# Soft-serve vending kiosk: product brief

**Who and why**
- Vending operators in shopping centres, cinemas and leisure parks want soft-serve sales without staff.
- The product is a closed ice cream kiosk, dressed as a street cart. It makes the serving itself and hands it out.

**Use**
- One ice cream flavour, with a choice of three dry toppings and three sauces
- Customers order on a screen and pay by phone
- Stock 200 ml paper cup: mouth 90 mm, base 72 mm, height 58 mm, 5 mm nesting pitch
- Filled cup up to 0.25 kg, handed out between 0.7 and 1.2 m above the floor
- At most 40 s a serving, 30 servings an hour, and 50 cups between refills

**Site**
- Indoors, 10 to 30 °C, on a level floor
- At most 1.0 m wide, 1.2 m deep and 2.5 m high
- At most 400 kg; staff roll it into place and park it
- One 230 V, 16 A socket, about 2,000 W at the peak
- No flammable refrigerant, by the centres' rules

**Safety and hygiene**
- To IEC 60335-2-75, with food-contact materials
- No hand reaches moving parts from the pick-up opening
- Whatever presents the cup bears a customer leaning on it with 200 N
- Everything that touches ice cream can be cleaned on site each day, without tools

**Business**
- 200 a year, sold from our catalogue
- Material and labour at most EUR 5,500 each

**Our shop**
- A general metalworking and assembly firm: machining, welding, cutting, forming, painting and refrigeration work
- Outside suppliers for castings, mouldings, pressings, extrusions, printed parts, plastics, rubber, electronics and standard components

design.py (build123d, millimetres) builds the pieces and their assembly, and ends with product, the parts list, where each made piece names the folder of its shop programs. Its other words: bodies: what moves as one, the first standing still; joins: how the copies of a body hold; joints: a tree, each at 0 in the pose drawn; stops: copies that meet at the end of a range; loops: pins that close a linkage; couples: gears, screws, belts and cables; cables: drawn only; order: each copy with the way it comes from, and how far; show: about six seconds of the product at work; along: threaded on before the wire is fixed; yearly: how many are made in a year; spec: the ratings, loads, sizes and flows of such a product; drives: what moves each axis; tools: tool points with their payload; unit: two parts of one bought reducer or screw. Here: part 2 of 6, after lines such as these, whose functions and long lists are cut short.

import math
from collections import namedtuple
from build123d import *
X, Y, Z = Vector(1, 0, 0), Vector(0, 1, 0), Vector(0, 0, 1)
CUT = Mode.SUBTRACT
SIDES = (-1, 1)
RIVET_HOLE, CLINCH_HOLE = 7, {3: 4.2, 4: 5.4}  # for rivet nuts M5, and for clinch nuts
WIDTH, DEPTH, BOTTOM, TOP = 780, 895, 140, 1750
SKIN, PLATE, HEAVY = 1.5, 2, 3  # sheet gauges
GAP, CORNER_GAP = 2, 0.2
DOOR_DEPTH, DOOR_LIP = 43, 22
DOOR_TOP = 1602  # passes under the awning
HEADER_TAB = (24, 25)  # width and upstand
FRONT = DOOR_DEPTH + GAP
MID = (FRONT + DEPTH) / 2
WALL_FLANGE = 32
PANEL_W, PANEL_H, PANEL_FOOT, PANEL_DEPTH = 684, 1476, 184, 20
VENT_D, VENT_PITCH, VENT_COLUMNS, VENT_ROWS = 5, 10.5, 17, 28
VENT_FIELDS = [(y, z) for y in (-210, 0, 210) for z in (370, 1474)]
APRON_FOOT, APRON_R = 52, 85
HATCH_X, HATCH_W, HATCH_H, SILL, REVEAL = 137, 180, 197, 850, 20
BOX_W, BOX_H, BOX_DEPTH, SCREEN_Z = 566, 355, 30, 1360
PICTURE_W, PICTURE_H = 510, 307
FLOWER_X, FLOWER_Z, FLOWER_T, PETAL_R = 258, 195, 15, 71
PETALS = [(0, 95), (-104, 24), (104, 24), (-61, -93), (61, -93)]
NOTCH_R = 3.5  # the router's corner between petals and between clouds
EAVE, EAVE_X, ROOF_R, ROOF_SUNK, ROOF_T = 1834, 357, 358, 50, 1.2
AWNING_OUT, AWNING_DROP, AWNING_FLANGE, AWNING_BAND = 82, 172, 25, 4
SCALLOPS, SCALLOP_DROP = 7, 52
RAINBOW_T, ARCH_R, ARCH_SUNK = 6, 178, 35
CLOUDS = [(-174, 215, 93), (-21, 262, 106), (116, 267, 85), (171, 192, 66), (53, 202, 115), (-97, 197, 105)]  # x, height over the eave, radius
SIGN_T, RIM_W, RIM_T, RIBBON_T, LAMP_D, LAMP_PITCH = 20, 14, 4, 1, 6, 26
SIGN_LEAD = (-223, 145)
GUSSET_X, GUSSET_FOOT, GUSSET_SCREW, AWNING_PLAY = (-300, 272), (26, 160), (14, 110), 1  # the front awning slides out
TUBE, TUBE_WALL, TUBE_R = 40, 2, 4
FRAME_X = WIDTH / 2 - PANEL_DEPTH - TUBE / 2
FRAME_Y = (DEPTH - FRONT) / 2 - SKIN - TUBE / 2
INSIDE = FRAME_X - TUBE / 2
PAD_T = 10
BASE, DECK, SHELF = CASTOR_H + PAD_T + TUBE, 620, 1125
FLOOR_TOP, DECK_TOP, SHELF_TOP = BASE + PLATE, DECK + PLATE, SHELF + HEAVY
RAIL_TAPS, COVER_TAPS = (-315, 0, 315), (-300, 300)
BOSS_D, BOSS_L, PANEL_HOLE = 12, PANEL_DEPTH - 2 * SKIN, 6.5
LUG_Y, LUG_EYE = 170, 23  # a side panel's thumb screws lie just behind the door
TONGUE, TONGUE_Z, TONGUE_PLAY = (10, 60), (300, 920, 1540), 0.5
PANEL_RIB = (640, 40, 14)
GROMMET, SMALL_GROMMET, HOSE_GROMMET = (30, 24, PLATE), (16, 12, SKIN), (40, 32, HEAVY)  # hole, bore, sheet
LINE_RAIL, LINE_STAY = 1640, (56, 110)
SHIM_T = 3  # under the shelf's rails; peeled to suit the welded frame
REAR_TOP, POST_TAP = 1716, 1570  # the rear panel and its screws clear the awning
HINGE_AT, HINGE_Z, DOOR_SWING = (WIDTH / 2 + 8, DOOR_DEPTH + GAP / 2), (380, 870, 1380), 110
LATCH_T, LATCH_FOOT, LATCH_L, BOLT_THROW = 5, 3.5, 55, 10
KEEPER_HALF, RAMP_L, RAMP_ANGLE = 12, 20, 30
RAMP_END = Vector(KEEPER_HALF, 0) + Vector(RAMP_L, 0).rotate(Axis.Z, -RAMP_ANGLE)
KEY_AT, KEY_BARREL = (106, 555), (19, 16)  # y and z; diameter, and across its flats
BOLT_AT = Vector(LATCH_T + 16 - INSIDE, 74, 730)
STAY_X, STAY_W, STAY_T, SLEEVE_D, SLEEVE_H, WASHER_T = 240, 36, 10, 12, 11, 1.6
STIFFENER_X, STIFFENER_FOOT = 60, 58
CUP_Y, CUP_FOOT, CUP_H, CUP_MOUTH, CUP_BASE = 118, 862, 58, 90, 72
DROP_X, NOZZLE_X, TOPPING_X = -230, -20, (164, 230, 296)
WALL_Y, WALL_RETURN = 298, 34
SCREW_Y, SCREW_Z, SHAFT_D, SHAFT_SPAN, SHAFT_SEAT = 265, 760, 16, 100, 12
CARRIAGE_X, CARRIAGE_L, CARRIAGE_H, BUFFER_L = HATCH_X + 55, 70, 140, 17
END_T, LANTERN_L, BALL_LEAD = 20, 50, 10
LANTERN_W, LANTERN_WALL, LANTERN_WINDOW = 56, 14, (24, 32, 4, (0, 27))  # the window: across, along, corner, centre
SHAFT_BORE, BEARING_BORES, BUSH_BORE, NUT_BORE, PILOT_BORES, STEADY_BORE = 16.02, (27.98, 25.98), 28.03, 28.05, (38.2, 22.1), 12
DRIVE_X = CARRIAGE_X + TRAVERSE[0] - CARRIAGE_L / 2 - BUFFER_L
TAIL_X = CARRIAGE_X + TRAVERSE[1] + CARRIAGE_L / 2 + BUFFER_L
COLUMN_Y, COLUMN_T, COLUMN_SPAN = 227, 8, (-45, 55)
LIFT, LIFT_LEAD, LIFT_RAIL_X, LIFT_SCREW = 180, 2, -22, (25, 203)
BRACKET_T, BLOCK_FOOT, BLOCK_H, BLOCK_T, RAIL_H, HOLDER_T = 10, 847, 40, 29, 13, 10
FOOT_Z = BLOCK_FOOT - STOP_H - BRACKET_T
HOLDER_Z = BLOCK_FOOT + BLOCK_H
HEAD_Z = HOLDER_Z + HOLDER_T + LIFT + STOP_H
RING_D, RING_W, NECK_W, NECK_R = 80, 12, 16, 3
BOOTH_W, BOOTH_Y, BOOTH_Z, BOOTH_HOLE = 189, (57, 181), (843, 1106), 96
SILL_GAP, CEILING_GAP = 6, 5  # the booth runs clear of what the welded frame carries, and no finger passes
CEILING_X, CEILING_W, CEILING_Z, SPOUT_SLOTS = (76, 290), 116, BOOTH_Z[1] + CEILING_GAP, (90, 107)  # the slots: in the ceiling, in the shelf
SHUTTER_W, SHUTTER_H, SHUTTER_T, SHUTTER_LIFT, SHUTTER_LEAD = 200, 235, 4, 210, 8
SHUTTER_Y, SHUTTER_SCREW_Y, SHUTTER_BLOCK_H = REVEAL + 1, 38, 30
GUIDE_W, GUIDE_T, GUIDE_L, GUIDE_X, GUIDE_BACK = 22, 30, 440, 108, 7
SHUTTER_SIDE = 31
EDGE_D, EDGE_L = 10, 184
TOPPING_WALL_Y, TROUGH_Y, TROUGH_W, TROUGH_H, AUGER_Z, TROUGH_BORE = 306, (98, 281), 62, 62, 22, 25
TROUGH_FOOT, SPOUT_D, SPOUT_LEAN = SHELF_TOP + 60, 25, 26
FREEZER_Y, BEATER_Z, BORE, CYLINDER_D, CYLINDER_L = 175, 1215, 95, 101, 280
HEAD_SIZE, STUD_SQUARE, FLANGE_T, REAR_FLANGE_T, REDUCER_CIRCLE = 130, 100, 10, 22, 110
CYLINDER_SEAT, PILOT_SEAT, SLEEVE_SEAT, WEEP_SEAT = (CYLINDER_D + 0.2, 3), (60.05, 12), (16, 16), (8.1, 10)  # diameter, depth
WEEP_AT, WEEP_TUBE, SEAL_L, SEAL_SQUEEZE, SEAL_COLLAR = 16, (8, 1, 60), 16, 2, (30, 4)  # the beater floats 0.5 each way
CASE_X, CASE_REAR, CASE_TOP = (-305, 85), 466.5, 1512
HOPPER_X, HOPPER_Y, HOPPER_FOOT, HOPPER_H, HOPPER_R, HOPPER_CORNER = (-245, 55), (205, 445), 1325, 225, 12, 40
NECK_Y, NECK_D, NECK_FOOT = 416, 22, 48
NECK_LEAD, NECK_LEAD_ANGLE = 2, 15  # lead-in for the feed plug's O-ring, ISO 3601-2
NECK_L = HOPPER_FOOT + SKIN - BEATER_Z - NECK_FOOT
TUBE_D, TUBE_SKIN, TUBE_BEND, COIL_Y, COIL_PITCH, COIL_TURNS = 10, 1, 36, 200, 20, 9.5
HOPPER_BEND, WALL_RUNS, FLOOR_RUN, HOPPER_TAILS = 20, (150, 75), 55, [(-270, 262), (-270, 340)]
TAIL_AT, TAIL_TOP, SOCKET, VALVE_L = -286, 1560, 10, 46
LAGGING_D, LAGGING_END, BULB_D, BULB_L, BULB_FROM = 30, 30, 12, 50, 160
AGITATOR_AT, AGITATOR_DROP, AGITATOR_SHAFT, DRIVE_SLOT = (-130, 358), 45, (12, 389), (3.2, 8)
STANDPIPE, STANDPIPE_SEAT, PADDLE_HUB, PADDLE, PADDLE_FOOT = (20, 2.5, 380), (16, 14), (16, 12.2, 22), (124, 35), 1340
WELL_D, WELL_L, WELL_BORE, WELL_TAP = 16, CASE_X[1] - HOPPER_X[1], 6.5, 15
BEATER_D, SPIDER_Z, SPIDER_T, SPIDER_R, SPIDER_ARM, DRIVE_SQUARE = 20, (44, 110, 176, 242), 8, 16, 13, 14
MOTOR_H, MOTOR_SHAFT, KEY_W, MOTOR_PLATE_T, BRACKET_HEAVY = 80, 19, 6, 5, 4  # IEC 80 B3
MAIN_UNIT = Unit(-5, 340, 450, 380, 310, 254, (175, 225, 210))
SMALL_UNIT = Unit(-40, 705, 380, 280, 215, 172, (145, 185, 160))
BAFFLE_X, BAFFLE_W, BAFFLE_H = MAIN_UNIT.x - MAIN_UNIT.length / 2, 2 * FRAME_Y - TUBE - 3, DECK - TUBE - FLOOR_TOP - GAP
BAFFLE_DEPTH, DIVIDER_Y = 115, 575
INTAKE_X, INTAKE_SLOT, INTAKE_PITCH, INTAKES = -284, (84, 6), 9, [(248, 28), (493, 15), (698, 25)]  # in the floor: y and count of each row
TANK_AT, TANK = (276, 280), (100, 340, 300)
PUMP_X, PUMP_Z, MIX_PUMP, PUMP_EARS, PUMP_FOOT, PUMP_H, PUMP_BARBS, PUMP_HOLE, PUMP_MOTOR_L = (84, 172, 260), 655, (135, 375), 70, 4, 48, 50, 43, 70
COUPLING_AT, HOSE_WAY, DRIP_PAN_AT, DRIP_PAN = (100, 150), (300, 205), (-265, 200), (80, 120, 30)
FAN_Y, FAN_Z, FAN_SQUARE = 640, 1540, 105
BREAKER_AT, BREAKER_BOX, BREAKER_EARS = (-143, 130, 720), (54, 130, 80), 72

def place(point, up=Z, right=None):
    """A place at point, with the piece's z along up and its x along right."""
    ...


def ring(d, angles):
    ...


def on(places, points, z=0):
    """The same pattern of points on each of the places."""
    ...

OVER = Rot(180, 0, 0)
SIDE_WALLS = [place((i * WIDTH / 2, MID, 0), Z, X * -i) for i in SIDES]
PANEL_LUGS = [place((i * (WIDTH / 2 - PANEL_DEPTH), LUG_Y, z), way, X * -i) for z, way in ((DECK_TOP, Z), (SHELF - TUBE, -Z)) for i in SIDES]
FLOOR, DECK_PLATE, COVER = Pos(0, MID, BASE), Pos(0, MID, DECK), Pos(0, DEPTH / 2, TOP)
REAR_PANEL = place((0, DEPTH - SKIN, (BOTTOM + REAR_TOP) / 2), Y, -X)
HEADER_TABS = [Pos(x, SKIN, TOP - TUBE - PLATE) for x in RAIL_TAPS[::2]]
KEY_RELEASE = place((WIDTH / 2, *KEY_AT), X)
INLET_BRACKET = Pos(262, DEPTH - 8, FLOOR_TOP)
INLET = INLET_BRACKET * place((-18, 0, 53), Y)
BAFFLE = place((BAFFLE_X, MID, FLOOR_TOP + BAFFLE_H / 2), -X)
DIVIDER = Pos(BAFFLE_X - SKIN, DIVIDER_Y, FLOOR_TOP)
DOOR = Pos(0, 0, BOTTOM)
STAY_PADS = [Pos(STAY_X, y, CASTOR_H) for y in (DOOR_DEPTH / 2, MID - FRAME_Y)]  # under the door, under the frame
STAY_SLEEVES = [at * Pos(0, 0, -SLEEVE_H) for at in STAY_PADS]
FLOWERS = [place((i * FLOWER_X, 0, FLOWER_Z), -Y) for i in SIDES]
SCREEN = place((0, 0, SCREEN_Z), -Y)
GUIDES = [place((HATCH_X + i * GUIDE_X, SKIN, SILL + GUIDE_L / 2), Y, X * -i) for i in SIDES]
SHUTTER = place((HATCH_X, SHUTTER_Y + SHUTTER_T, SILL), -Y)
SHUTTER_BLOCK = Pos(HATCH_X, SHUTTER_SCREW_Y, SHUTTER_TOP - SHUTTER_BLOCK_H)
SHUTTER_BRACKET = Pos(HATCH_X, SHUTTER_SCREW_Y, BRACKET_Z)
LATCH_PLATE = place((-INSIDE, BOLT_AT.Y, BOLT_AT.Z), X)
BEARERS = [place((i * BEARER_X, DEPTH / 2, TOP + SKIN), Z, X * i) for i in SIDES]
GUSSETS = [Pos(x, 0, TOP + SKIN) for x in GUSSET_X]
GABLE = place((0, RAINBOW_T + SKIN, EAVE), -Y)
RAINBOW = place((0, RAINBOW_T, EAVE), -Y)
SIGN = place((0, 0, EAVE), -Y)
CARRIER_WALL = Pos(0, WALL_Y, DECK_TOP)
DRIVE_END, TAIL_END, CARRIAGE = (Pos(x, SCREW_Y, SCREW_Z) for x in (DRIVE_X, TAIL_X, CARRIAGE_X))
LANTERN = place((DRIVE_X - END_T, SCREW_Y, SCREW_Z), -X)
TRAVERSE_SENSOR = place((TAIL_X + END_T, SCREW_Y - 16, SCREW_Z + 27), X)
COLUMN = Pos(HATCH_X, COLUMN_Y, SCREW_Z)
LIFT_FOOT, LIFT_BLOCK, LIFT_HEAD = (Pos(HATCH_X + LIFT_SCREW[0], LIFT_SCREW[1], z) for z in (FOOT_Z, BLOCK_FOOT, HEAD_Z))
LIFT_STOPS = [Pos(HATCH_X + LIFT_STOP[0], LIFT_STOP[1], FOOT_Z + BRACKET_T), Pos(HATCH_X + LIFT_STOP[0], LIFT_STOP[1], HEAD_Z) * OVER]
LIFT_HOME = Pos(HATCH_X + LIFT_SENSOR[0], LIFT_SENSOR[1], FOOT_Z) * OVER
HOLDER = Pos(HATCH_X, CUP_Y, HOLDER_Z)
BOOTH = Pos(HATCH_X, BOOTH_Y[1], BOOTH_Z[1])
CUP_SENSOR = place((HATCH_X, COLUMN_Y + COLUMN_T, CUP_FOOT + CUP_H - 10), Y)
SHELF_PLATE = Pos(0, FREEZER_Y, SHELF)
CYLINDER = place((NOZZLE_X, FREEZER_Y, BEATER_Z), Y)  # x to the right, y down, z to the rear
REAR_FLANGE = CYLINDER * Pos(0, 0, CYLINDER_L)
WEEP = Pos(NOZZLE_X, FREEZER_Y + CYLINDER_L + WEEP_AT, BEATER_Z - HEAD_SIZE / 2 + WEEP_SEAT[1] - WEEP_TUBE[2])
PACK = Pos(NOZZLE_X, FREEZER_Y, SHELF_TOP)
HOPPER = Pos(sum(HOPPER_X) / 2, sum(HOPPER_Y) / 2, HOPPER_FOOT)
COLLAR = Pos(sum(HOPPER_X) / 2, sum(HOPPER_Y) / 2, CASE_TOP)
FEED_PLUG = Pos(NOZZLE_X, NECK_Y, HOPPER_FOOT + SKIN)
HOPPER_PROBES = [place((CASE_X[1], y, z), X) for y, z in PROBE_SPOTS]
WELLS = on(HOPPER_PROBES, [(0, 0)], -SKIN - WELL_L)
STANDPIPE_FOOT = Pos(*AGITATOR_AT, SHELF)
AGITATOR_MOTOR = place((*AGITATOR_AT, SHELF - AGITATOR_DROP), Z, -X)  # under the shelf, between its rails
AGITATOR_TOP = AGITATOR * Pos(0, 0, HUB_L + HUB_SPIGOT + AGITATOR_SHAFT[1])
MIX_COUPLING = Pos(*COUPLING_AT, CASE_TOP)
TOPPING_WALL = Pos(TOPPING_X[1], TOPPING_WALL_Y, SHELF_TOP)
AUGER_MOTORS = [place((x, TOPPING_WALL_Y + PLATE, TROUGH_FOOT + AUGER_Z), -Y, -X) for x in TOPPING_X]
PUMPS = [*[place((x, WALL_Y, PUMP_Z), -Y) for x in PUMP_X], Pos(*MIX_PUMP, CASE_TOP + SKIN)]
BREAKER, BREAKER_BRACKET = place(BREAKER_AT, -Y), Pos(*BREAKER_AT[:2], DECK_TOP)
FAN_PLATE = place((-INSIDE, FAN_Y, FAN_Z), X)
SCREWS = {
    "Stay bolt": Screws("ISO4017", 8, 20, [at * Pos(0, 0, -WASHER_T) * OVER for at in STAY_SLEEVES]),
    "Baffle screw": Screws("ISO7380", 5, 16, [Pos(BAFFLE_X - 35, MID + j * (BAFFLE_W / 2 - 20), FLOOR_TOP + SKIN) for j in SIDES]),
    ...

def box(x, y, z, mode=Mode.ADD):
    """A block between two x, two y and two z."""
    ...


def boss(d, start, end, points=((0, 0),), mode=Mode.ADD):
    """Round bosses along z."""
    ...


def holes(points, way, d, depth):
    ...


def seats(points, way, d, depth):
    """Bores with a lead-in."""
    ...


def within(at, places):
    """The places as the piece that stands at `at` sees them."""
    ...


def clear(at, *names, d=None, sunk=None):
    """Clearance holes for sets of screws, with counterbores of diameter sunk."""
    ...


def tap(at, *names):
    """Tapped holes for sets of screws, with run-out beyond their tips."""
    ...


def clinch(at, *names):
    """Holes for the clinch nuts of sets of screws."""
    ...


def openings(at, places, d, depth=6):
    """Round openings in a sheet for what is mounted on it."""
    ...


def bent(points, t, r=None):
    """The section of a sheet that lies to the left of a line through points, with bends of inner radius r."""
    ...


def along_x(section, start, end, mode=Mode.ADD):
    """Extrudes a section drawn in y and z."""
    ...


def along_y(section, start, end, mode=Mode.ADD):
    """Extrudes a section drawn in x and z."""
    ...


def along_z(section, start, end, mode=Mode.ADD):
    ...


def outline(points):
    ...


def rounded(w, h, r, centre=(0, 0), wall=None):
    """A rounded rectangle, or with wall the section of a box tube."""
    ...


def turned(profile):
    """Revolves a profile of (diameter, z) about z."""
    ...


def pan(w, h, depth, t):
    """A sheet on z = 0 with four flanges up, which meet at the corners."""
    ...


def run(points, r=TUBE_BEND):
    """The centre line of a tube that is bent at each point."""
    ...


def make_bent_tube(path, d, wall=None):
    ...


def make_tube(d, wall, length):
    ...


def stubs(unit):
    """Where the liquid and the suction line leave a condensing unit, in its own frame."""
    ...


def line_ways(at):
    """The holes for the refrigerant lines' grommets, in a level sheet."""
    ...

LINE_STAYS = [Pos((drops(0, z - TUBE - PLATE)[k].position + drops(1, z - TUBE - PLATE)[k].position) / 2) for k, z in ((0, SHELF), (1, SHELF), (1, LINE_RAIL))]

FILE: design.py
def make_line_stay():  # lapped under a rail, it steadies a pair of refrigerant lines
    with BuildPart() as stay:
        along_z(rounded(*LINE_STAY, 4), 0, PLATE)
        line_ways(LINE_STAYS[0])
    return stay.part


def make_side_wall():
    half = (DEPTH - FRONT) / 2
    with BuildPart() as wall:
        along_z(bent([(WALL_FLANGE, half), (0, half), (0, -half), (WALL_FLANGE, -half)], SKIN), BOTTOM, TOP)
        along_x(rounded(PANEL_W + 2 * GAP, PANEL_H + 2 * GAP, GAP, (0, PANEL_FOOT + PANEL_H / 2)), 0, SKIN, CUT)
    return wall.part


def make_right_side_wall():  # takes the key release
    across, flats = (size + 0.3 for size in KEY_BARREL)
    with BuildPart() as wall:
        add(make_side_wall())
        with BuildSketch(Plane(SIDE_WALLS[1].inverse() * KEY_RELEASE)):
            Circle(across / 2)
            Rectangle(flats, 2 * across, mode=Mode.INTERSECT)
        extrude(amount=-SKIN, mode=CUT)
    return wall.part


def make_side_panel():
    with BuildPart() as panel:
        pan(PANEL_W, PANEL_H, PANEL_DEPTH, SKIN)
        vents = [
            Wire.make_circle(VENT_D / 2, Plane((y + (i - (VENT_COLUMNS - 1) / 2) * VENT_PITCH, z - PANEL_FOOT - PANEL_H / 2 + (j - (VENT_ROWS - 1) / 2) * VENT_PITCH, 0)))
            for y, z in VENT_FIELDS
            for i in range(VENT_COLUMNS)
            for j in range(VENT_ROWS)
        ]
        field = Wire.make_rect(PANEL_W - 40, PANEL_H - 40)
        along_z(Face(field), 0, SKIN, CUT)
        extrude(Face(field, vents), SKIN, dir=Z, clean=False)
    return panel.part


def make_panel_rib():  # stiffens a side panel and carries a boss, or the door's apron
    length, wide, deep = PANEL_RIB
    with BuildPart() as rib:
        along_x(bent([(-wide / 2, deep), (-wide / 2, 0), (wide / 2, 0), (wide / 2, deep)], SKIN), -length / 2, length / 2)
    return rib.part


def make_panel_boss():  # tapped M5
    return make_tube(BOSS_D, (BOSS_D - 5) / 2, BOSS_L)


def make_panel_tongue():  # hooks a side panel's rear edge behind the wall
    with BuildPart() as tongue:
        along_z(rounded(*TONGUE, 2), 0, HEAVY)
    return tongue.part


def make_panel_lug():
    with BuildPart() as lug:
        along_y(bent([(0, LUG_EYE + 12), (0, 0), (30, 0)], HEAVY), -15, 15)
        clear(PANEL_LUGS[0], "Panel screw", d=PANEL_HOLE)
    return lug.part


def make_air_baffle():  # makes both condensers draw their air through the left panel and the floor
    with BuildPart() as baffle:
        pan(BAFFLE_W, BAFFLE_H, BAFFLE_DEPTH, SKIN)
        for unit in (MAIN_UNIT, SMALL_UNIT):
            window = (unit.y - MID, (BAFFLE_H - unit.height) / 2)
            along_z(rounded(unit.width - 80, unit.height - 30, 5, window), 0, SKIN, CUT)
        for y, count in INTAKES:
            along_y(rounded(count * INTAKE_PITCH, INTAKE_SLOT[0] + 2 * GAP, 3, (y - MID, BAFFLE_X - INTAKE_X)), BAFFLE_H / 2 - SKIN, BAFFLE_H / 2, CUT)
        clear(BAFFLE, "Baffle screw")
        clinch(BAFFLE, "Divider screw")
    return baffle.part


def make_air_divider():  # gives each condenser an intake of its own
    reach = WIDTH / 2 + BAFFLE_X - 2 * SKIN - GAP
    with BuildPart() as divider:
        along_z(bent([(0, -25), (0, 0), (-reach, 0)], SKIN), 2 * SKIN, BAFFLE_H - 2 * SKIN)
        clear(DIVIDER, "Divider screw")
    return divider.part


def make_inlet_bracket():
    with BuildPart() as bracket:
        along_x(bent([(-32, 0), (0, 0), (0, 85)], PLATE), -58, 58)
        with Locations(*within(INLET_BRACKET, [INLET])):
            Box(32.5, 24.5, 10, mode=CUT)  # IEC 60320 C20 inlet
        clinch(INLET_BRACKET, "Inlet screw", "Earth screw")
    return bracket.part


def make_rear_panel():
    with BuildPart() as panel:
        along_z(rounded(WIDTH - 2 * WALL_FLANGE - 1, REAR_TOP - BOTTOM, 3), 0, SKIN)
        clear(REAR_PANEL, "Rear screw")
        with Locations(*within(REAR_PANEL, [INLET])):
            Box(60, 40, 30, mode=CUT)  # for the mains plug
        with BuildSketch() as slots:  # the condensers' air leaves here and by the right panel
            with Locations((10, 430 - REAR_PANEL.position.Z)):
                with GridLocations(11, 135, 38, 2):
                    SlotOverall(120, 6, rotation=90)
        extrude(slots.sketch, SKIN, mode=CUT)
    return panel.part


ROOF_WAY = (-250, 110)  # for the sign's lead


def make_top_cover():
    with BuildPart() as cover:
        along_z(rounded(WIDTH, DEPTH, 3), 0, SKIN)
        clear(COVER, "Cover screw", "Roof screw")
        clear(COVER, "Awning screw", d=6.5)
        openings(COVER, [Pos(*ROOF_WAY, TOP)], SMALL_GROMMET[0])
    return cover.part


def door_section(depth):
    half = WIDTH / 2
    return bent([(DOOR_LIP - half, depth), (-half, depth), (-half, 0), (half, 0), (half, depth), (half - DOOR_LIP, depth)], SKIN)


def make_header():  # the strip over the door; it comes off by two thumb screws when the hopper is brushed out
    with BuildPart() as header:
        along_z(door_section(FRONT - 1), 0, TOP - DOOR_TOP - 2 * GAP)
    return header.part


def make_header_tab():
    wide, high = HEADER_TAB
    with BuildPart() as tab:
        along_x(bent([(0, high), (0, 0), (MID - FRAME_Y + 12, 0)], PLATE), -wide / 2, wide / 2)
        clear(HEADER_TABS[0], "Header screw", d=6.5)
    return tab.part


def make_latch_plate():
    with BuildPart() as plate:
        along_z(rounded(102, 110, 4, (24, 20)), 0, LATCH_T)
        tap(LATCH_PLATE, "Latch screw", "Switch screw")
    return plate.part


def make_fan_plate():
    reach = TOP - FAN_Z - 10
    with BuildPart() as plate:
        along_z(rounded(140, reach + 70, 4, (0, reach / 2 - 35)), 0, PLATE)
        boss(115, 0, PLATE, mode=CUT)
        clinch(FAN_PLATE, "Fan screw")
    return plate.part


def make_breaker_bracket():  # just behind the door
    with BuildPart() as bracket:
        along_x(bent([(0, BREAKER_AT[2] + BREAKER_EARS + 10 - DECK_TOP), (0, 0), (25, 0)], HEAVY), -30, 30)
        clinch(BREAKER_BRACKET, "Breaker screw")
    return bracket.part


def make_tank_fence():
    w, h = TANK[0] / 2 + 3, TANK[1] / 2 + 3
    with BuildPart() as fence:
        along_z(bent([(w, h - 90), (w, h), (-w, h), (-w, h - 90)], PLATE), 0, 60)
    return fence.part


# Front door


def arch(w, h):
    with BuildSketch() as sketch:
        Rectangle(w, h - w / 2, align=(Align.CENTER, Align.MIN))
        with Locations((0, h - w / 2)):
            Circle(w / 2)
    return sketch.sketch


SCREEN_WAY = SCREEN * Pos(200, -60, 0)


def make_front_door():
    with BuildPart() as door:
        along_z(door_section(DOOR_DEPTH), 0, DOOR_TOP - BOTTOM)
        along_y(rounded(WIDTH - 6 * SKIN, 4 * APRON_R, APRON_R, (0, APRON_FOOT - BOTTOM + 2 * APRON_R)), 0, SKIN)
        along_y(Pos(HATCH_X, SILL - BOTTOM) * arch(HATCH_W, HATCH_H), 0, SKIN, CUT)
        clear(DOOR, "Flower screw", "Screen screw", "Box stud")
        openings(DOOR, [SCREEN_WAY], 40)
    return door.part


def make_door_rib(t=SKIN):
    with BuildPart() as rib:
        along_z(rounded(WIDTH - 2 * SKIN, DOOR_DEPTH - 2 * SKIN, 2), 0, t)
    return rib.part


def make_foot_rib():  # takes the pull of the stay, and is notched for the apron's stiffeners
    _, wide, deep = PANEL_RIB
    with BuildPart() as rib:
        add(make_door_rib(BRACKET_HEAVY))
        for i in SIDES:
            along_z(rounded(wide + 1, 2 * deep + 1, 1.5, (i * STIFFENER_X, SKIN - DOOR_DEPTH / 2)), 0, BRACKET_HEAVY, CUT)
    return rib.part


def make_stay_pad():
    with BuildPart() as pad:
        along_z(rounded(TUBE, TUBE, 3), 0, PAD_T)
        tap(STAY_PADS[0], "Stay bolt")
    return pad.part


def make_stay_sleeve():
    return make_tube(SLEEVE_D, SKIN, SLEEVE_H)


def stay_span(swing):
    """The distance between the stay's two sleeves when the door stands open by swing."""
    on_door, on_frame = (at.position - Vector(HINGE_AT) for at in STAY_SLEEVES)
    return (on_door.rotate(Axis.Z, swing) - on_frame).length


def make_door_stay():  # close by the hinge, off the place where the operator stands; the end of its slot stops the door
    play, near, far = 0.4, stay_span(0) - 3, stay_span(DOOR_SWING)
    with BuildPart() as stay:
        with BuildSketch():
            SlotCenterPoint((0, far / 2), (0, far), STAY_W)
            Circle((SLEEVE_D + play) / 2, mode=CUT)
            SlotCenterPoint((0, (near + far - play / 2) / 2), (0, near), SLEEVE_D + play, mode=CUT)
        extrude(amount=STAY_T)
    return stay.part


def make_hatch_reveal():
    with BuildPart() as reveal:
        along_y(arch(HATCH_W + 2 * SKIN, HATCH_H + SKIN), SKIN, REVEAL)
        along_y(arch(HATCH_W, HATCH_H), SKIN, REVEAL, CUT)
    return reveal.part


def make_hatch_sill():
    with BuildPart() as sill:
        box((-HATCH_W / 2 - 3, HATCH_W / 2 + 3), (SKIN, BOOTH_Y[0] - SILL_GAP), (-SKIN, 0))
    return sill.part


def make_keeper():  # its ramp lifts the bolt as the door is pushed shut
    left = SKIN - WIDTH / 2 - BOLT_AT.X
    middle = DOOR_DEPTH / 2 - BOLT_AT.Y
    with BuildPart() as keeper:
        along_z(rounded(KEEPER_HALF - left, DOOR_DEPTH - 2 * SKIN, 2, ((left + KEEPER_HALF) / 2, middle)), 0, HEAVY)  # a gusset in the door's edge
        along_x(bent([(middle, 0), (KEEPER_HALF, 0), RAMP_END], HEAVY), -KEEPER_HALF, KEEPER_HALF)
        along_z(rounded(14, 10, 3, (0, -0.7)), 0, HEAVY, CUT)  # the bolt finds it 3 either way
    return keeper.part


def make_screen_box():
    with BuildPart() as housing:
        pan(BOX_W, BOX_H, BOX_DEPTH, SKIN)
        along_z(rounded(PICTURE_W + 1, PICTURE_H + 1, 1.5), 0, SKIN, CUT)
    return housing.part


def circles(spots, less=0, notch=None):
    """Circles (x, y, radius) that run into each other, each smaller by less."""
    with BuildSketch() as sketch:
        for x, y, r in spots:
            with Locations((x, y)):
                Circle(r - less)
        if notch:
            fillet([v for v in sketch.vertices() if sum(abs(math.hypot(v.X - x, v.Y - y) - r + less) < 1e-4 for x, y, r in spots) > 1], notch)
    return sketch.sketch


def make_flower():
    with BuildPart() as flower:
        along_z(circles([(0, 0, PETAL_R), *[(x, y, PETAL_R) for x, y in PETALS]], notch=NOTCH_R), 0, FLOWER_T)
        clear(FLOWERS[0], "Flower screw", d=3.2)
    return flower.part


def make_shutter():
    with BuildPart() as shutter:
        along_z(rounded(SHUTTER_W, SHUTTER_H - EDGE_D, 2, (0, (SHUTTER_H + EDGE_D) / 2)), 0, SHUTTER_T)
        clear(SHUTTER, "Shutter screw", "Magnet screw")
    return shutter.part


SLOT_ROOT, SLOT_Z = GUIDE_X - SHUTTER_W / 2 - 0.5, (SHUTTER_Y - SKIN - 0.3, SHUTTER_Y - SKIN + SHUTTER_T + 0.3)


def make_shutter_guide():
    with BuildPart() as guide:
        box((-GUIDE_BACK, GUIDE_W - GUIDE_BACK), (-GUIDE_L / 2, GUIDE_L / 2), (0, GUIDE_T))
        box((SLOT_ROOT, GUIDE_W), (-GUIDE_L, GUIDE_L), SLOT_Z, CUT)
        clear(GUIDES[0], "Guide stud", d=6)  # the guide is set to the shutter
        openings(GUIDES[0], SCREWS["Guide stud"].places, 8, 1.5)  # for the studs' flanges
        for at in GUIDES:  # it fits on either side
            tap(at, "Light grid screw", "Hatch switch screw")
    return guide.part


def make_shutter_block():
    half = SHUTTER_SCREW_Y - SHUTTER_Y - SHUTTER_T
    with BuildPart() as block:
        box((-40, 40), (-half, half), (0, SHUTTER_BLOCK_H))
        seats([(0, 0, 0)], Z, 10.5, SHUTTER_BLOCK_H)
        tap(SHUTTER_BLOCK, "Shutter nut screw", "Shutter screw")
    return block.part


def make_shutter_bracket():
    back = SKIN - SHUTTER_SCREW_Y
    with BuildPart() as bracket:
        along_x(bent([(back, 34), (back, 0), (24, 0)], HEAVY), -42, 42)
        boss(22.3, 0, HEAVY, mode=CUT)
        box((-4.5, 4.5), (0, 24), (0, HEAVY), CUT)  # lets the spindle in
        boss(4, 0, HEAVY, [(SHUTTER_SIDE, 0)], CUT)  # buffer
        boss(8, 0, HEAVY, [(-SHUTTER_SIDE, 0)], CUT)  # home switch
        clear(SHUTTER_BRACKET, "Shutter motor screw")
        clinch(SHUTTER_BRACKET, "Earth screw")
    return bracket.part


# Roof

ROOF_ANGLE = math.degrees(math.acos(ROOF_SUNK / (ROOF_R - ROOF_T)))  # from the ridge to each eave


def make_roof():
    with BuildPart() as roof:
        with BuildSketch(Plane.XZ):
            with Locations((0, -ROOF_SUNK)):
                Circle(ROOF_R)
                Circle(ROOF_R - ROOF_T, mode=CUT)
                Polygon((0, 0), *ring(4 * ROOF_R, (90 - ROOF_ANGLE, 90, 90 + ROOF_ANGLE)), align=None, mode=Mode.INTERSECT)
        extrude(amount=DEPTH / 2, both=True)
    return roof.part


def segment(r, sunk):
    """The part of a circle that stands over the eave."""
    with BuildSketch() as sketch:
        with Locations((0, -sunk)):
            Circle(r)
        Rectangle(2 * r, r, align=(Align.CENTER, Align.MIN), mode=Mode.INTERSECT)
    return sketch.sketch


def make_rear_gable():
    with BuildPart() as gable:
        along_z(segment(ROOF_R - ROOF_T - 0.2, ROOF_SUNK), 0, SKIN)
    return gable.part


def make_front_gable():
    with BuildPart() as gable:
        add(make_rear_gable())
        clear(GABLE, "Sign screw")
        boss(24, 0, SKIN, [SIGN_LEAD], CUT)  # the lead is borne by the rainbow, clear of the steel
    return gable.part


def make_rainbow():
    with BuildPart() as rainbow:
        along_z(segment(ROOF_R - 3, ROOF_SUNK), 0, RAINBOW_T)
        along_z(segment(ARCH_R, ARCH_SUNK), 0, RAINBOW_T, CUT)
        clear(RAINBOW, "Sign screw", d=6)
        boss(8, 0, RAINBOW_T, [SIGN_LEAD], CUT)
    return rainbow.part


def lamps():
    """A row of points along the middle of the sign's rim."""
    row = []
    for x, y, r in CLOUDS:
        count = round(2 * math.pi * (r - RIM_W / 2) / LAMP_PITCH)
        for u, v in ring(2 * r - RIM_W, [360 * k / count for k in range(count)]):
            p = (x + u, y + v)
            if all(math.dist(p, c[:2]) > c[2] - RIM_W / 2 - 0.01 for c in CLOUDS) and all(math.dist(p, q) > RIM_W for q in row):
                row.append(p)
    return row


def make_sign_board():
    with BuildPart() as board:
        along_z(circles(CLOUDS, notch=NOTCH_R), 0, SIGN_T)
        clear(SIGN, "Sign screw", d=3.2)
        boss(8, 0, SIGN_T, [SIGN_LEAD], CUT)
    return board.part


def make_sign_rim():
    with BuildPart() as rim:
        along_z(circles(CLOUDS, notch=NOTCH_R), 0, RIM_T)
        along_z(circles(CLOUDS, RIM_W), 0, RIM_T, CUT)
        boss(LAMP_D + 0.5, 0, RIM_T, lamps(), CUT)
    return rim.part


def make_awning(length):
    """One side of the awning. It runs along x and reaches out to +y from the eave; its ends are mitred."""
    half, slope, mitre = length / 2, math.hypot(AWNING_OUT, AWNING_DROP), 1.7
    tip, hem = half + AWNING_OUT - mitre, -AWNING_DROP - AWNING_BAND
    sloped = Plane((0, 0, 0), x_dir=X, z_dir=(0, AWNING_DROP, AWNING_OUT))
    cusps = [tip * (2 * k / SCALLOPS - 1) for k in range(SCALLOPS + 1)]
    with BuildPart() as awning:
        along_x(bent([(AWNING_OUT, hem), (AWNING_OUT, -AWNING_DROP), (0, 0), (-AWNING_FLANGE, 0)], ROOF_T), -tip, tip)
        for i in SIDES:
            corner = [(half - mitre, -60), (half - mitre, 2), (tip, slope - 1), (tip + 10, slope - 1), (tip + 10, -60)]
            extrude(sloped * outline([(i * x, y) for x, y in corner]), 60, both=True, mode=CUT)
            along_z(outline([(i * (half - mitre), -mitre), (i * (half - 30), -30), (i * half, -30), (i * half, -mitre)]), -10, 10, CUT)
        with BuildSketch(Plane.XZ.offset(-AWNING_OUT)):
            with BuildLine():
                for a, b in zip(cusps, cusps[1:]):
                    ThreePointArc((a, hem), ((a + b) / 2, hem - SCALLOP_DROP), (b, hem))
                Polyline((tip, hem), (tip, hem + 2), (-tip, hem + 2), (-tip, hem))
            make_face()
        extrude(amount=ROOF_T, dir=-Y)
    return awning.part


def make_side_awning():
    return make_awning(DEPTH)


def make_end_awning():
    return make_awning(2 * EAVE_X)


def make_roof_bearer():
    high = EAVE - ROOF_T - TOP - SKIN
    with BuildPart() as bearer:
        along_y(bent([(-34, 0), (0, 0), (0, high - PLATE), (15, high - PLATE)], PLATE), AWNING_FLANGE - DEPTH / 2, DEPTH / 2 - AWNING_FLANGE)
        clear(BEARERS[1], "Roof screw", d=RIVET_HOLE)
    return bearer.part


def make_awning_gusset():  # two bear the front awning, which comes off by thumb screws to lay the hopper open
    (wide, long), eave, relief = GUSSET_FOOT, EAVE - AWNING_PLAY - TOP - SKIN, 2.5 * PLATE
    inset = ROOF_T * math.hypot(AWNING_OUT, AWNING_DROP) / AWNING_DROP
    head, toe = [(inset - drop * AWNING_OUT / AWNING_DROP, eave - drop) for drop in (6, AWNING_DROP - 12)]
    web = [head, toe, (toe[0] + 16, toe[1]), (-relief, relief), (long, relief), (long, 20), (AWNING_FLANGE, eave - ROOF_T), (6, eave - ROOF_T)]
    with BuildPart() as gusset:
        along_y(bent([(0, 2 * relief), (0, 0), (wide, 0)], PLATE), 0, long)
        along_x(outline(web), 0, PLATE)
        clear(GUSSETS[0], "Awning screw", d=RIVET_HOLE)
    return gusset.part


# Cup carrier

WALL_WAYS = [place((x, WALL_Y, z), -Y) for x, z in ((-320, 680), (40, 1040), (-275, 665))]  # traverse motor, lift, weep hose


def make_carrier_wall():  # its upright flanges bear the tilting moment of the traverse
    high, half, relief = SHELF - TUBE - SHIM_T - DECK_TOP, FRAME_X + 16, 2.5 * PLATE
    with BuildPart() as wall:
        along_x(bent([(WALL_RETURN, high), (0, high), (0, 0), (WALL_RETURN, 0)], PLATE), relief - half, half - relief)
        along_z(bent([(-half, WALL_RETURN), (-half, 0), (half, 0), (half, WALL_RETURN)], PLATE), relief, high - relief)
        clear(CARRIER_WALL, "Wall foot screw", "Wall head screw", "Traverse screw")
        clinch(CARRIER_WALL, "Sauce pump screw")
        openings(CARRIER_WALL, PUMPS[:3], PUMP_HOLE)
        openings(CARRIER_WALL, WALL_WAYS, GROMMET[0])
    return wall.part


SHAFTS = [(0, 0, i * SHAFT_SPAN / 2) for i in SIDES]


def end_plate(way):
    """The blank of a traverse end, with the seats of the guide shafts in its face x = 0."""
    along_x(rounded(62, CARRIAGE_H, 3, (WALL_Y - SCREW_Y - 31, 0)), *sorted((0, way.X * END_T)))
    seats(SHAFTS, way, SHAFT_BORE, SHAFT_SEAT)
    holes([(0, 0, 0)], way, 21, END_T)


def make_drive_end():
    with BuildPart() as end:
        end_plate(-X)
        seats([(-END_T, 0, 0)], X, BEARING_BORES[0], 16)  # two bearings 6001
        tap(DRIVE_END, "Traverse screw", "Traverse motor screw")
    return end.part


def make_tail_end():
    with BuildPart() as end:
        end_plate(X)
        seats([(END_T, 0, 0)], -X, BEARING_BORES[1], 16)  # bearing 6000
        tap(TAIL_END, "Traverse screw")
        openings(TAIL_END, [TRAVERSE_SENSOR], 8, END_T)
    return end.part


def make_motor_lantern():
    with BuildPart() as lantern:
        along_z(rounded(LANTERN_W, LANTERN_W, 4), 0, LANTERN_L)
        boss(24, 0, LANTERN_L, mode=CUT)  # its rim bears on the bearings' outer rings
        seats([(0, 0, LANTERN_L)], -Z, PILOT_BORES[0], LANTERN_L - 10)  # NEMA 23 pilot
        clear(LANTERN, "Traverse motor screw")
        along_x(rounded(*LANTERN_WINDOW), -LANTERN_W / 2, LANTERN_WALL - LANTERN_W / 2, CUT)  # lays bare both of the coupling's clamp screws
    return lantern.part


SHAFT_L = TAIL_X - DRIVE_X + 2 * SHAFT_SEAT - 0.4
SHAFT_PROFILE = [(SHAFT_D - 2, 0), (SHAFT_D, 1), (SHAFT_D, SHAFT_L - 1), (SHAFT_D - 2, SHAFT_L)]


def make_guide_shaft():
    with BuildPart() as shaft:
        turned([(0, 0), *SHAFT_PROFILE, (0, SHAFT_L)])
    return shaft.part


def make_carriage():
    front = COLUMN_Y + COLUMN_T - SCREW_Y
    with BuildPart() as carriage:
        along_x(rounded(54, CARRIAGE_H, 3, (front + 27, 0)), -CARRIAGE_L / 2, CARRIAGE_L / 2)
        seats([(-CARRIAGE_L / 2, 0, z) for _, _, z in SHAFTS], X, BUSH_BORE, CARRIAGE_L)  # ball bushes LM16LUU
        seats([(-CARRIAGE_L / 2, 0, 0)], X, NUT_BORE, CARRIAGE_L)
        tap(CARRIAGE, "Ball nut screw", "Column screw")
    return carriage.part


def make_lift_column():
    low, high = -CARRIAGE_H / 2, HEAD_Z + BRACKET_T + 2 - SCREW_Z
    (left, right), toe = COLUMN_SPAN, CARRIAGE_X + CARRIAGE_L / 2 - HATCH_X
    with BuildPart() as column:
        with BuildSketch(Plane.XZ) as plan:
            Polygon((left, low), (toe, low), (toe, -low), (right, -low), (right, high), (left, high), align=None)
            fillet(plan.vertices().sort_by_distance((right, -low))[1:], 3)
            fillet(plan.vertices().sort_by_distance((right, -low))[0], 8)
        extrude(amount=-COLUMN_T)
        clear(COLUMN, "Column screw", sunk=10)
        clear(COLUMN, "Lift foot screw", "Lift head screw", sunk=8)
        holes([at.position for at in within(COLUMN, SCREWS["Rail screw"].places)], Y, 3, 2 * COLUMN_T)
        openings(COLUMN, [CUP_SENSOR], 8, COLUMN_T)
    return column.part


def lift_bracket(at, stop):
    """The blank of the lift's foot or head, with the threads for its buffer and the booth."""
    deep = COLUMN_Y - BOOTH_Y[1]
    along_z(rounded(COLUMN_SPAN[1] - COLUMN_SPAN[0], deep, 2, (sum(COLUMN_SPAN) / 2 - LIFT_SCREW[0], COLUMN_Y - LIFT_SCREW[1] - deep / 2)), 0, BRACKET_T)
    openings(at, [stop], 4, BRACKET_T)
    tap(at, "Booth screw")


def make_lift_foot():
    with BuildPart() as foot:
        lift_bracket(LIFT_FOOT, LIFT_STOPS[0])
        seats([(0, 0, 0)], Z, PILOT_BORES[1], BRACKET_T)  # NEMA 17 pilot
        clear(LIFT_FOOT, "Lift motor screw", sunk=6)
        openings(LIFT_FOOT, [LIFT_HOME], 8, BRACKET_T)
        tap(LIFT_FOOT, "Lift foot screw")
    return foot.part


def make_lift_head():
    with BuildPart() as head:
        lift_bracket(LIFT_HEAD, LIFT_STOPS[1])
        seats([(0, 0, BRACKET_T)], -Z, STEADY_BORE, BRACKET_T)  # sintered bush
        tap(LIFT_HEAD, "Lift head screw")
    return head.part


def make_lift_block():
    back = COLUMN_Y - RAIL_H - LIFT_SCREW[1]
    with BuildPart() as block:
        along_z(rounded(80, BLOCK_T, 2, (1 - LIFT_SCREW[0], back - BLOCK_T / 2)), 0, BLOCK_H)
        seats([(0, 0, BLOCK_H)], -Z, 10.5, BLOCK_H)
        clear(LIFT_BLOCK, "Runner screw", sunk=6)
        tap(LIFT_BLOCK, "Lift nut screw", "Holder screw")
    return block.part

def make_cup_holder():  # thick enough for a customer to lean on
    near, far = BOOTH_Y[1] + NECK_R - CUP_Y, COLUMN_Y - RAIL_H - CUP_Y - 1
    with BuildPart() as holder:
        with BuildSketch() as plan:
            Circle(RING_D / 2 + RING_W)
            Rectangle(NECK_W, far, align=(Align.CENTER, Align.MIN))
            with Locations((-11, (near + far) / 2)):
                RectangleRounded(48, far - near, 1.5)
            Circle(RING_D / 2, mode=CUT)
            fillet([v for v in plan.vertices() if abs(abs(v.X) - NECK_W / 2) < 0.01 and v.Y < far - 1], NECK_R)
        extrude(amount=HOLDER_T)
        clear(HOLDER, "Holder screw")
    return holder.part


def make_booth():  # the pick-up chamber: it travels with the cup, and at the hatch the ceiling closes the hole in its roof
    half, deep, relief = BOOTH_W / 2, BOOTH_Y[1] - BOOTH_Y[0], 2.5 * SKIN
    with BuildPart() as booth:
        along_z(bent([(half, -deep), (half, 0), (-half, 0), (-half, -deep)], SKIN), BOOTH_Z[0] - BOOTH_Z[1], -relief)
        along_x(bent([(0, FOOT_Z - GAP - BOOTH_Z[1]), (0, 0), (-deep, 0)], SKIN), relief - half, half - relief)
        box((SKIN + CORNER_GAP - half, half - SKIN - CORNER_GAP), (-deep, -relief), (-SKIN, 0))
        for i in SIDES:
            box((i * half, i * (half - SKIN)), (-deep, -relief), (-relief, -SKIN - CORNER_GAP))
        openings(BOOTH, [Pos(HATCH_X, CUP_Y, BOOTH_Z[1])], BOOTH_HOLE)
        box((-NECK_W / 2 - GAP, NECK_W / 2 + GAP), (-SKIN, 0), (-BOOTH_Z[1], HOLDER_Z + HOLDER_T + LIFT + 3 - BOOTH_Z[1]), CUT)  # for the holder's neck
        clear(BOOTH, "Booth screw")
    return booth.part


# Freezer pack


def make_shelf():
    half, bay, front, tail = INSIDE - 2, CEILING_X[0] - GAP, CUP_Y - CEILING_W / 2, CASE_X[1] + 10
    corners = [(-half, FREEZER_Y - 6), (bay, FREEZER_Y - 6), (bay, front), (half, front), (half, CASE_REAR), (tail, CASE_REAR), (tail, 530), (-half, 530)]
    with BuildPart() as shelf:
        with BuildSketch() as plan:
            Polygon(*[(x, y - FREEZER_Y) for x, y in corners], align=None)
            fillet(plan.vertices(), 4)
            with Locations((TOPPING_X[1], CUP_Y - FREEZER_Y)):
                SlotOverall(SPOUT_SLOTS[1], SPOUT_D + 3, mode=CUT)  # for the three spouts
        extrude(amount=HEAVY)
        openings(SHELF_PLATE, [Pos(*HOSE_WAY, SHELF)], HOSE_GROMMET[0])
        openings(SHELF_PLATE, [WEEP], WEEP_TUBE[0] + 1, WEEP_TUBE[2])
        openings(SHELF_PLATE, [STANDPIPE_FOOT], STANDPIPE[0] + 0.2)
        clear(SHELF_PLATE, "Shelf screw", "Bracket screw")
        clinch(SHELF_PLATE, "Earth screw", "Agitator bracket screw")
    return shelf.part


def make_booth_ceiling():  # the booth's roof runs close under it, so that no finger gets from the hatch to spouts or nozzle
    (left, right), high = CEILING_X, SHELF - CEILING_Z
    with BuildPart() as ceiling:
        along_y(bent([(left, high), (left, 0), (right, 0), (right, high)], SKIN), -CEILING_W / 2, CEILING_W / 2)
        with BuildSketch():
            with Locations((TOPPING_X[1], 0)):
                SlotOverall(SPOUT_SLOTS[0], SPOUT_D + 0.6)
        extrude(amount=SKIN, mode=CUT)
    return ceiling.part


def make_kerb():  # welded tight, it turns what is spilt on the shelf away from the electrics
    right, rear = INSIDE - 4, CASE_REAR - GAP - FREEZER_Y
    with BuildPart() as kerb:
        along_z(bent([(right, TOPPING_WALL_Y - 60 - FREEZER_Y), (right, rear), (CASE_X[1], rear)], SKIN), HEAVY, HEAVY + 20)
    return kerb.part


def make_freezer_wall():
    with BuildPart() as wall:
        box((4 - INSIDE - NOZZLE_X, CASE_X[1] - NOZZLE_X), (-SKIN, 0), (0, CASE_TOP - SHELF_TOP))
        openings(PACK, [CYLINDER], 114)
        clear(PACK, "Door stud")
        clinch(PACK, "Head switch screw", "Stop button screw")
    return wall.part


def make_foam_case():
    (left, right), rear = (x - NOZZLE_X for x in CASE_X), CASE_REAR - FREEZER_Y
    with BuildPart() as case:
        along_z(bent([(right, 0), (right, rear), (left, rear), (left, 0)], SKIN), 0, CASE_TOP - SHELF_TOP)
        holes([(0, rear, BEATER_Z - SHELF_TOP)], -Y, HEAD_SIZE + 1, SKIN)
        holes([(left + 60, rear, CASE_TOP - SHELF_TOP - 30)], -Y, 25, SKIN)  # the foam is poured in here
        openings(PACK, HOPPER_PROBES, 10)
    return case.part


def make_topping_wall():
    with BuildPart() as wall:
        box((CASE_X[1] - TOPPING_X[1], RAIL_TAPS[-1] - TOPPING_X[1]), (0, PLATE), (0, 120))
        openings(TOPPING_WALL, AUGER_MOTORS, 12.4)
        clear(TOPPING_WALL, "Auger motor screw")
    return wall.part


def make_cylinder():
    with BuildPart() as cylinder:
        boss(CYLINDER_D, 0, CYLINDER_L)
        boss(BORE, 0, CYLINDER_L, mode=CUT)
        holes([(0, -CYLINDER_D, NECK_Y - FREEZER_Y)], Y, NECK_D + 0.2, CYLINDER_D)
    return cylinder.part


def make_front_flange():
    with BuildPart() as flange:
        along_z(rounded(HEAD_SIZE, HEAD_SIZE, 10), 0, FLANGE_T)
        boss(CYLINDER_D + 0.4, 0, FLANGE_T, mode=CUT)
        tap(CYLINDER, "Door stud")
    return flange.part


def make_rear_flange():  # the shaft seal runs on its inner face
    drain, (seat, deep) = WEEP_TUBE[0] - 2 * WEEP_TUBE[1], WEEP_SEAT
    with BuildPart() as flange:
        boss(HEAD_SIZE, -CYLINDER_SEAT[1], REAR_FLANGE_T)
        boss(CYLINDER_SEAT[0], -CYLINDER_SEAT[1], 0, mode=CUT)
        seats([(0, 0, 0)], Z, BEATER_D + 2, REAR_FLANGE_T)
        seats([(0, 0, REAR_FLANGE_T)], -Z, *PILOT_SEAT)  # the reducer's pilot, and an air gap before it
        holes([(0, HEAD_SIZE / 2, WEEP_AT)], -Y, drain, HEAD_SIZE / 2)  # drains the gap
        holes([(0, HEAD_SIZE / 2, WEEP_AT)], -Y, seat, deep)
        with Locations(place((0, HEAD_SIZE / 2 - deep, WEEP_AT), -Y)):
            Cone(seat / 2, drain / 4, 0.3 * (seat - drain / 2), align=(Align.CENTER, Align.CENTER, Align.MIN), mode=CUT)
        tap(REAR_FLANGE, "Reducer screw")
    return flange.part


def make_weep_tube():
    return make_tube(*WEEP_TUBE)


NECK_BORE = NECK_D - 2 * SKIN
NECK_MOUTH = NECK_BORE + 2 * NECK_LEAD * math.tan(math.radians(NECK_LEAD_ANGLE))


def make_neck():  # its mouth is wider than the feed plug's O-ring
    with BuildPart() as neck:
        add(make_tube(NECK_D, SKIN, NECK_L))
        with Locations((0, 0, NECK_L)):
            CounterSinkHole(NECK_BORE / 2, NECK_MOUTH / 2, counter_sink_angle=2 * NECK_LEAD_ANGLE)
    return neck.part


HOPPER_L, HOPPER_W = HOPPER_X[1] - HOPPER_X[0], HOPPER_Y[1] - HOPPER_Y[0]


def hopper_form(inset=0, high=HOPPER_H):
    """The hopper's outside, or with its wall as inset its inside."""
    with BuildPart() as form:
        along_z(rounded(HOPPER_L - 2 * inset, HOPPER_W - 2 * inset, HOPPER_CORNER + SKIN - inset), inset, high)
        fillet(form.edges().group_by(Axis.Z)[0], HOPPER_R + SKIN - inset)
    return form.part


HOPPER_HOLES = [(FEED_PLUG, NECK_D + 0.2), (Pos(*AGITATOR_AT, HOPPER_FOOT), STANDPIPE[0] + 0.2), *[(at, WELL_D + 0.2) for at in WELLS]]


def make_hopper():  # deep-drawn, round in every corner; its rim stands over the collar and keeps water out
    with BuildPart() as hopper:
        add(hopper_form())
        add(hopper_form(SKIN), mode=CUT)
        for at, d in HOPPER_HOLES:
            openings(HOPPER, [at], d)
    return hopper.part


def make_standpipe():  # welded tight into the hopper's floor, it leads the agitator's shaft up past the mix without a seal
    with BuildPart() as pipe:
        add(make_tube(*STANDPIPE))
        seats([(0, 0, STANDPIPE[2])], -Z, *STANDPIPE_SEAT)
    return pipe.part


def make_probe_well():  # welded flush into the hopper's end; the probe seals at its tip, and its M8 x 1 stays dry
    with BuildPart() as well:
        boss(WELL_D, 0, WELL_L)
        for d, deep in ((WELL_BORE, WELL_L), (7, WELL_TAP + 3), (8, WELL_TAP)):
            holes([(0, 0, WELL_L)], -Z, d, deep)
    return well.part


COIL_R = (CYLINDER_D + TUBE_D) / 2 + 0.1
TAILS = [(TAIL_AT, COIL_Y), (TAIL_AT, COIL_Y + COIL_TURNS * COIL_PITCH), *HOPPER_TAILS]  # cylinder in and out, hopper in and out


def coil_tails():
    """The corners of the cylinder coil's two tails, each from its top to the coil, in the cylinder's frame."""
    out, top = TAIL_AT - NOZZLE_X, BEATER_Z - TAIL_TOP
    return [[(out, top, y - FREEZER_Y), (out, i * COIL_R, y - FREEZER_Y), (0, i * COIL_R, y - FREEZER_Y)] for (_, y), i in zip(TAILS, SIDES)]


def make_cylinder_coil():
    inlet, outlet = coil_tails()
    with BuildPart() as coil:
        for tail in (inlet, outlet):
            add(make_bent_tube(run(tail), TUBE_D, TUBE_SKIN))
        with Locations(Pos(0, 0, COIL_Y - FREEZER_Y) * Rot(0, 0, -90)):
            add(make_helix(COIL_R, COIL_PITCH, COIL_TURNS, TUBE_D, TUBE_SKIN))
    return coil.part


def make_helix(r, pitch, turns, d, wall=None):
    """Wire or tube wound right-handed about z, from +x."""
    with BuildPart() as coil:
        with BuildLine():
            path = Helix(pitch, pitch * turns, r)
        with BuildSketch(Plane(path @ 0, z_dir=Y)):
            Circle(d / 2)
            if wall:
                Circle(d / 2 - wall, mode=CUT)
        sweep(path=path, is_frenet=True)
    return coil.part


def hopper_coil_points():
    """In the hopper's frame: two runs each along the front wall, the floor and the rear wall."""
    (left, inlet), (_, outlet) = ((x - HOPPER.position.X, y - HOPPER.position.Y) for x, y in HOPPER_TAILS)
    ends, top, high = (left, HOPPER_L / 2 - 15), TAIL_TOP - HOPPER_FOOT, WALL_RUNS[0]
    rear = [(FLOOR_RUN, -TUBE_D / 2), *[((HOPPER_W + TUBE_D) / 2, z) for z in WALL_RUNS[::-1]]]
    runs = [(x, y, z) for k, (y, z) in enumerate([(-y, z) for y, z in rear[::-1]] + rear) for x in ends[:: (-1) ** k]]
    return [(left, inlet, top), (left, inlet, high), *runs, (left, outlet, high), (left, outlet, top)]


def make_hopper_coil():
    return make_bent_tube(run(hopper_coil_points(), HOPPER_BEND), TUBE_D, TUBE_SKIN)


# The four refrigerant lines: tail, unit, which of its stubs, height of the run over the pack, diameter, wall
LINES = {
    "Cylinder suction line": (1, MAIN_UNIT, 1, 1630, 12, 0.9),
    "Hopper suction line": (3, SMALL_UNIT, 1, 1662, 12, 0.9),
    "Hopper liquid line": (2, SMALL_UNIT, 0, 1690, 6, 0.8),
    "Cylinder liquid line": (0, MAIN_UNIT, 0, 1705, 6, 0.8),
}
TAIL_ENDS = [Pos(x, y, TAIL_TOP) for x, y in TAILS]
VALVES = on(TAIL_ENDS[::2], [(0, 0)], -SOCKET)


def line_points(name):
    """From the top of its tail, which is the origin, to the condensing unit."""
    tail, unit, stub, high, d, _ = LINES[name]
    end = Vector(unit.x, unit.y, FLOOR_TOP - SOCKET) + stubs(unit)[stub] - TAIL_ENDS[tail].position
    start, top = (-SOCKET if d > TUBE_D else VALVE_L - 2 * SOCKET), high - TAIL_TOP
    return [(0, 0, start), (0, 0, top), (0, end.Y, top), (end.X, end.Y, top), tuple(end)]


def bulb_place(name, leg):
    """On a level leg of a suction line, far from the brazed socket."""
    start, end = (Vector(p) for p in line_points(name)[leg : leg + 2])
    way = (end - start).normalized()
    return TAIL_ENDS[LINES[name][0]] * place(start + way * BULB_FROM, way, Z.cross(way))


BULBS = {name: bulb_place(name, leg) for name, leg in (("Cylinder suction line", 2), ("Hopper suction line", 1))}


def make_line(name):
    return make_bent_tube(run(line_points(name)), *LINES[name][-2:])


def make_cylinder_suction_line():
    return make_line("Cylinder suction line")


def make_hopper_suction_line():
    return make_line("Hopper suction line")


def make_hopper_liquid_line():
    return make_line("Hopper liquid line")


def make_cylinder_liquid_line():
    return make_line("Cylinder liquid line")


def make_collar():  # its wing carries the filling coupling and the mix pump, and steadies the cylinder's lines
    (left, right), front = CASE_X, FREEZER_Y - SKIN
    corners = [(left, front), (75, front), (75, 130), (125, 130), (125, 330), (190, 330), (190, 535), (right, 535), (right, CASE_REAR), (left, CASE_REAR)]
    with BuildPart() as collar:
        with BuildSketch() as plan:
            Polygon(*[(x - COLLAR.position.X, y - COLLAR.position.Y) for x, y in corners], align=None)
            fillet(plan.vertices().sort_by(Axis.X)[2:], 6)
            RectangleRounded(HOPPER_L + 2 * CORNER_GAP, HOPPER_W + 2 * CORNER_GAP, HOPPER_CORNER + SKIN + CORNER_GAP, mode=CUT)
        extrude(amount=SKIN)
        openings(COLLAR, TAIL_ENDS, 14, 60)
        openings(COLLAR, PUMPS[3:], PUMP_HOLE)
        openings(COLLAR, [MIX_COUPLING], 16.4)
        line_ways(COLLAR)
        clinch(COLLAR, "Mix pump screw")
    return collar.part


def make_agitator_bracket():
    half, foot, high = 30, 56, AGITATOR_DROP - PLATE
    with BuildPart() as bracket:
        along_y(bent([(-foot, high), (-half, high), (-half, 0), (half, 0), (half, high), (foot, high)], PLATE), -31, 15)
        boss(12.4, 0, PLATE, mode=CUT)
        clear(AGITATOR_MOTOR, "Agitator motor screw")
        clear(AGITATOR_MOTOR, "Agitator bracket screw", d=5)  # the motor is set to the shaft
        openings(AGITATOR_MOTOR, SCREWS["Agitator set screw"].places, 10, half)  # for the key
    return bracket.part


DRIVE_RELIEF = 3


def make_agitator_shaft():
    (d, length), (wide, deep) = AGITATOR_SHAFT, DRIVE_SLOT
    with BuildPart() as shaft:
        boss(d, -length, 0)
        box((-d, d), (-wide / 2, wide / 2), (1 - deep, 0), CUT)
        with BuildSketch(Plane.YZ):  # the cutter's relief leaves a flat floor for the paddle
            with Locations((0, DRIVE_RELIEF / 2 - deep)):
                SlotCenterToCenter(HEAVY, DRIVE_RELIEF)
        extrude(amount=d, both=True, mode=CUT)
    return shaft.part


def make_paddle_hub():
    return make_ring(*PADDLE_HUB)


def make_paddle():  # straddles the standpipe; its tongue lies in the shaft's slot, and it lifts off for the sink
    (span, blade), foot, tongue, arch, leg = PADDLE, PADDLE_FOOT - AGITATOR_TOP.position.Z, 5.5, 18, 12
    side = [(tongue, -DRIVE_SLOT[1]), (tongue, GAP), (arch, GAP), (arch, foot), (span / 2, foot), (span / 2, foot + blade), (arch + leg, foot + blade), (arch + leg, GAP + leg)]
    with BuildPart() as paddle:
        with BuildSketch() as plan:
            Polygon(*side, *[(-x, y) for x, y in side[::-1]], align=None)
            fillet([v for v in plan.vertices() if abs(v.X) > tongue + 1], 6)
        extrude(amount=HEAVY / 2, both=True)
    return paddle.part


LID_L, LID_W, LID_H, LID_PAD, LID_WAY = HOPPER_L + 10, HOPPER_W + 10, 22, 13, (25, 375)
LID = HOPPER * Pos(0, 0, HOPPER_H + LID_PAD + SKIN) * OVER


def make_hopper_lid():  # its pad lies on the hopper's rim, and its skirt hangs outside; it comes out over the cup tube
    with BuildPart() as lid:
        pan(LID_L, LID_W, LID_H, SKIN)
        openings(LID, [Pos(*LID_WAY, LID.position.Z)], SMALL_GROMMET[0])  # the filling hose is stuck in loosely, and the hopper vents round it
    return lid.part


FEED_PLUG_OUTSIDE = [(17.8, -30), (18.8, -29), (18.8, 0), (28, 0), (28, 3), (18, 3), (18, 14), (17, 15)]
FEED_PLUG_GROOVE, FEED_BORE, FEED_HOLE, FEED_HOLE_Z, FEED_TUBE = (15.6, -20, -17.2), 12, 5, 7, (16, SKIN, 185)
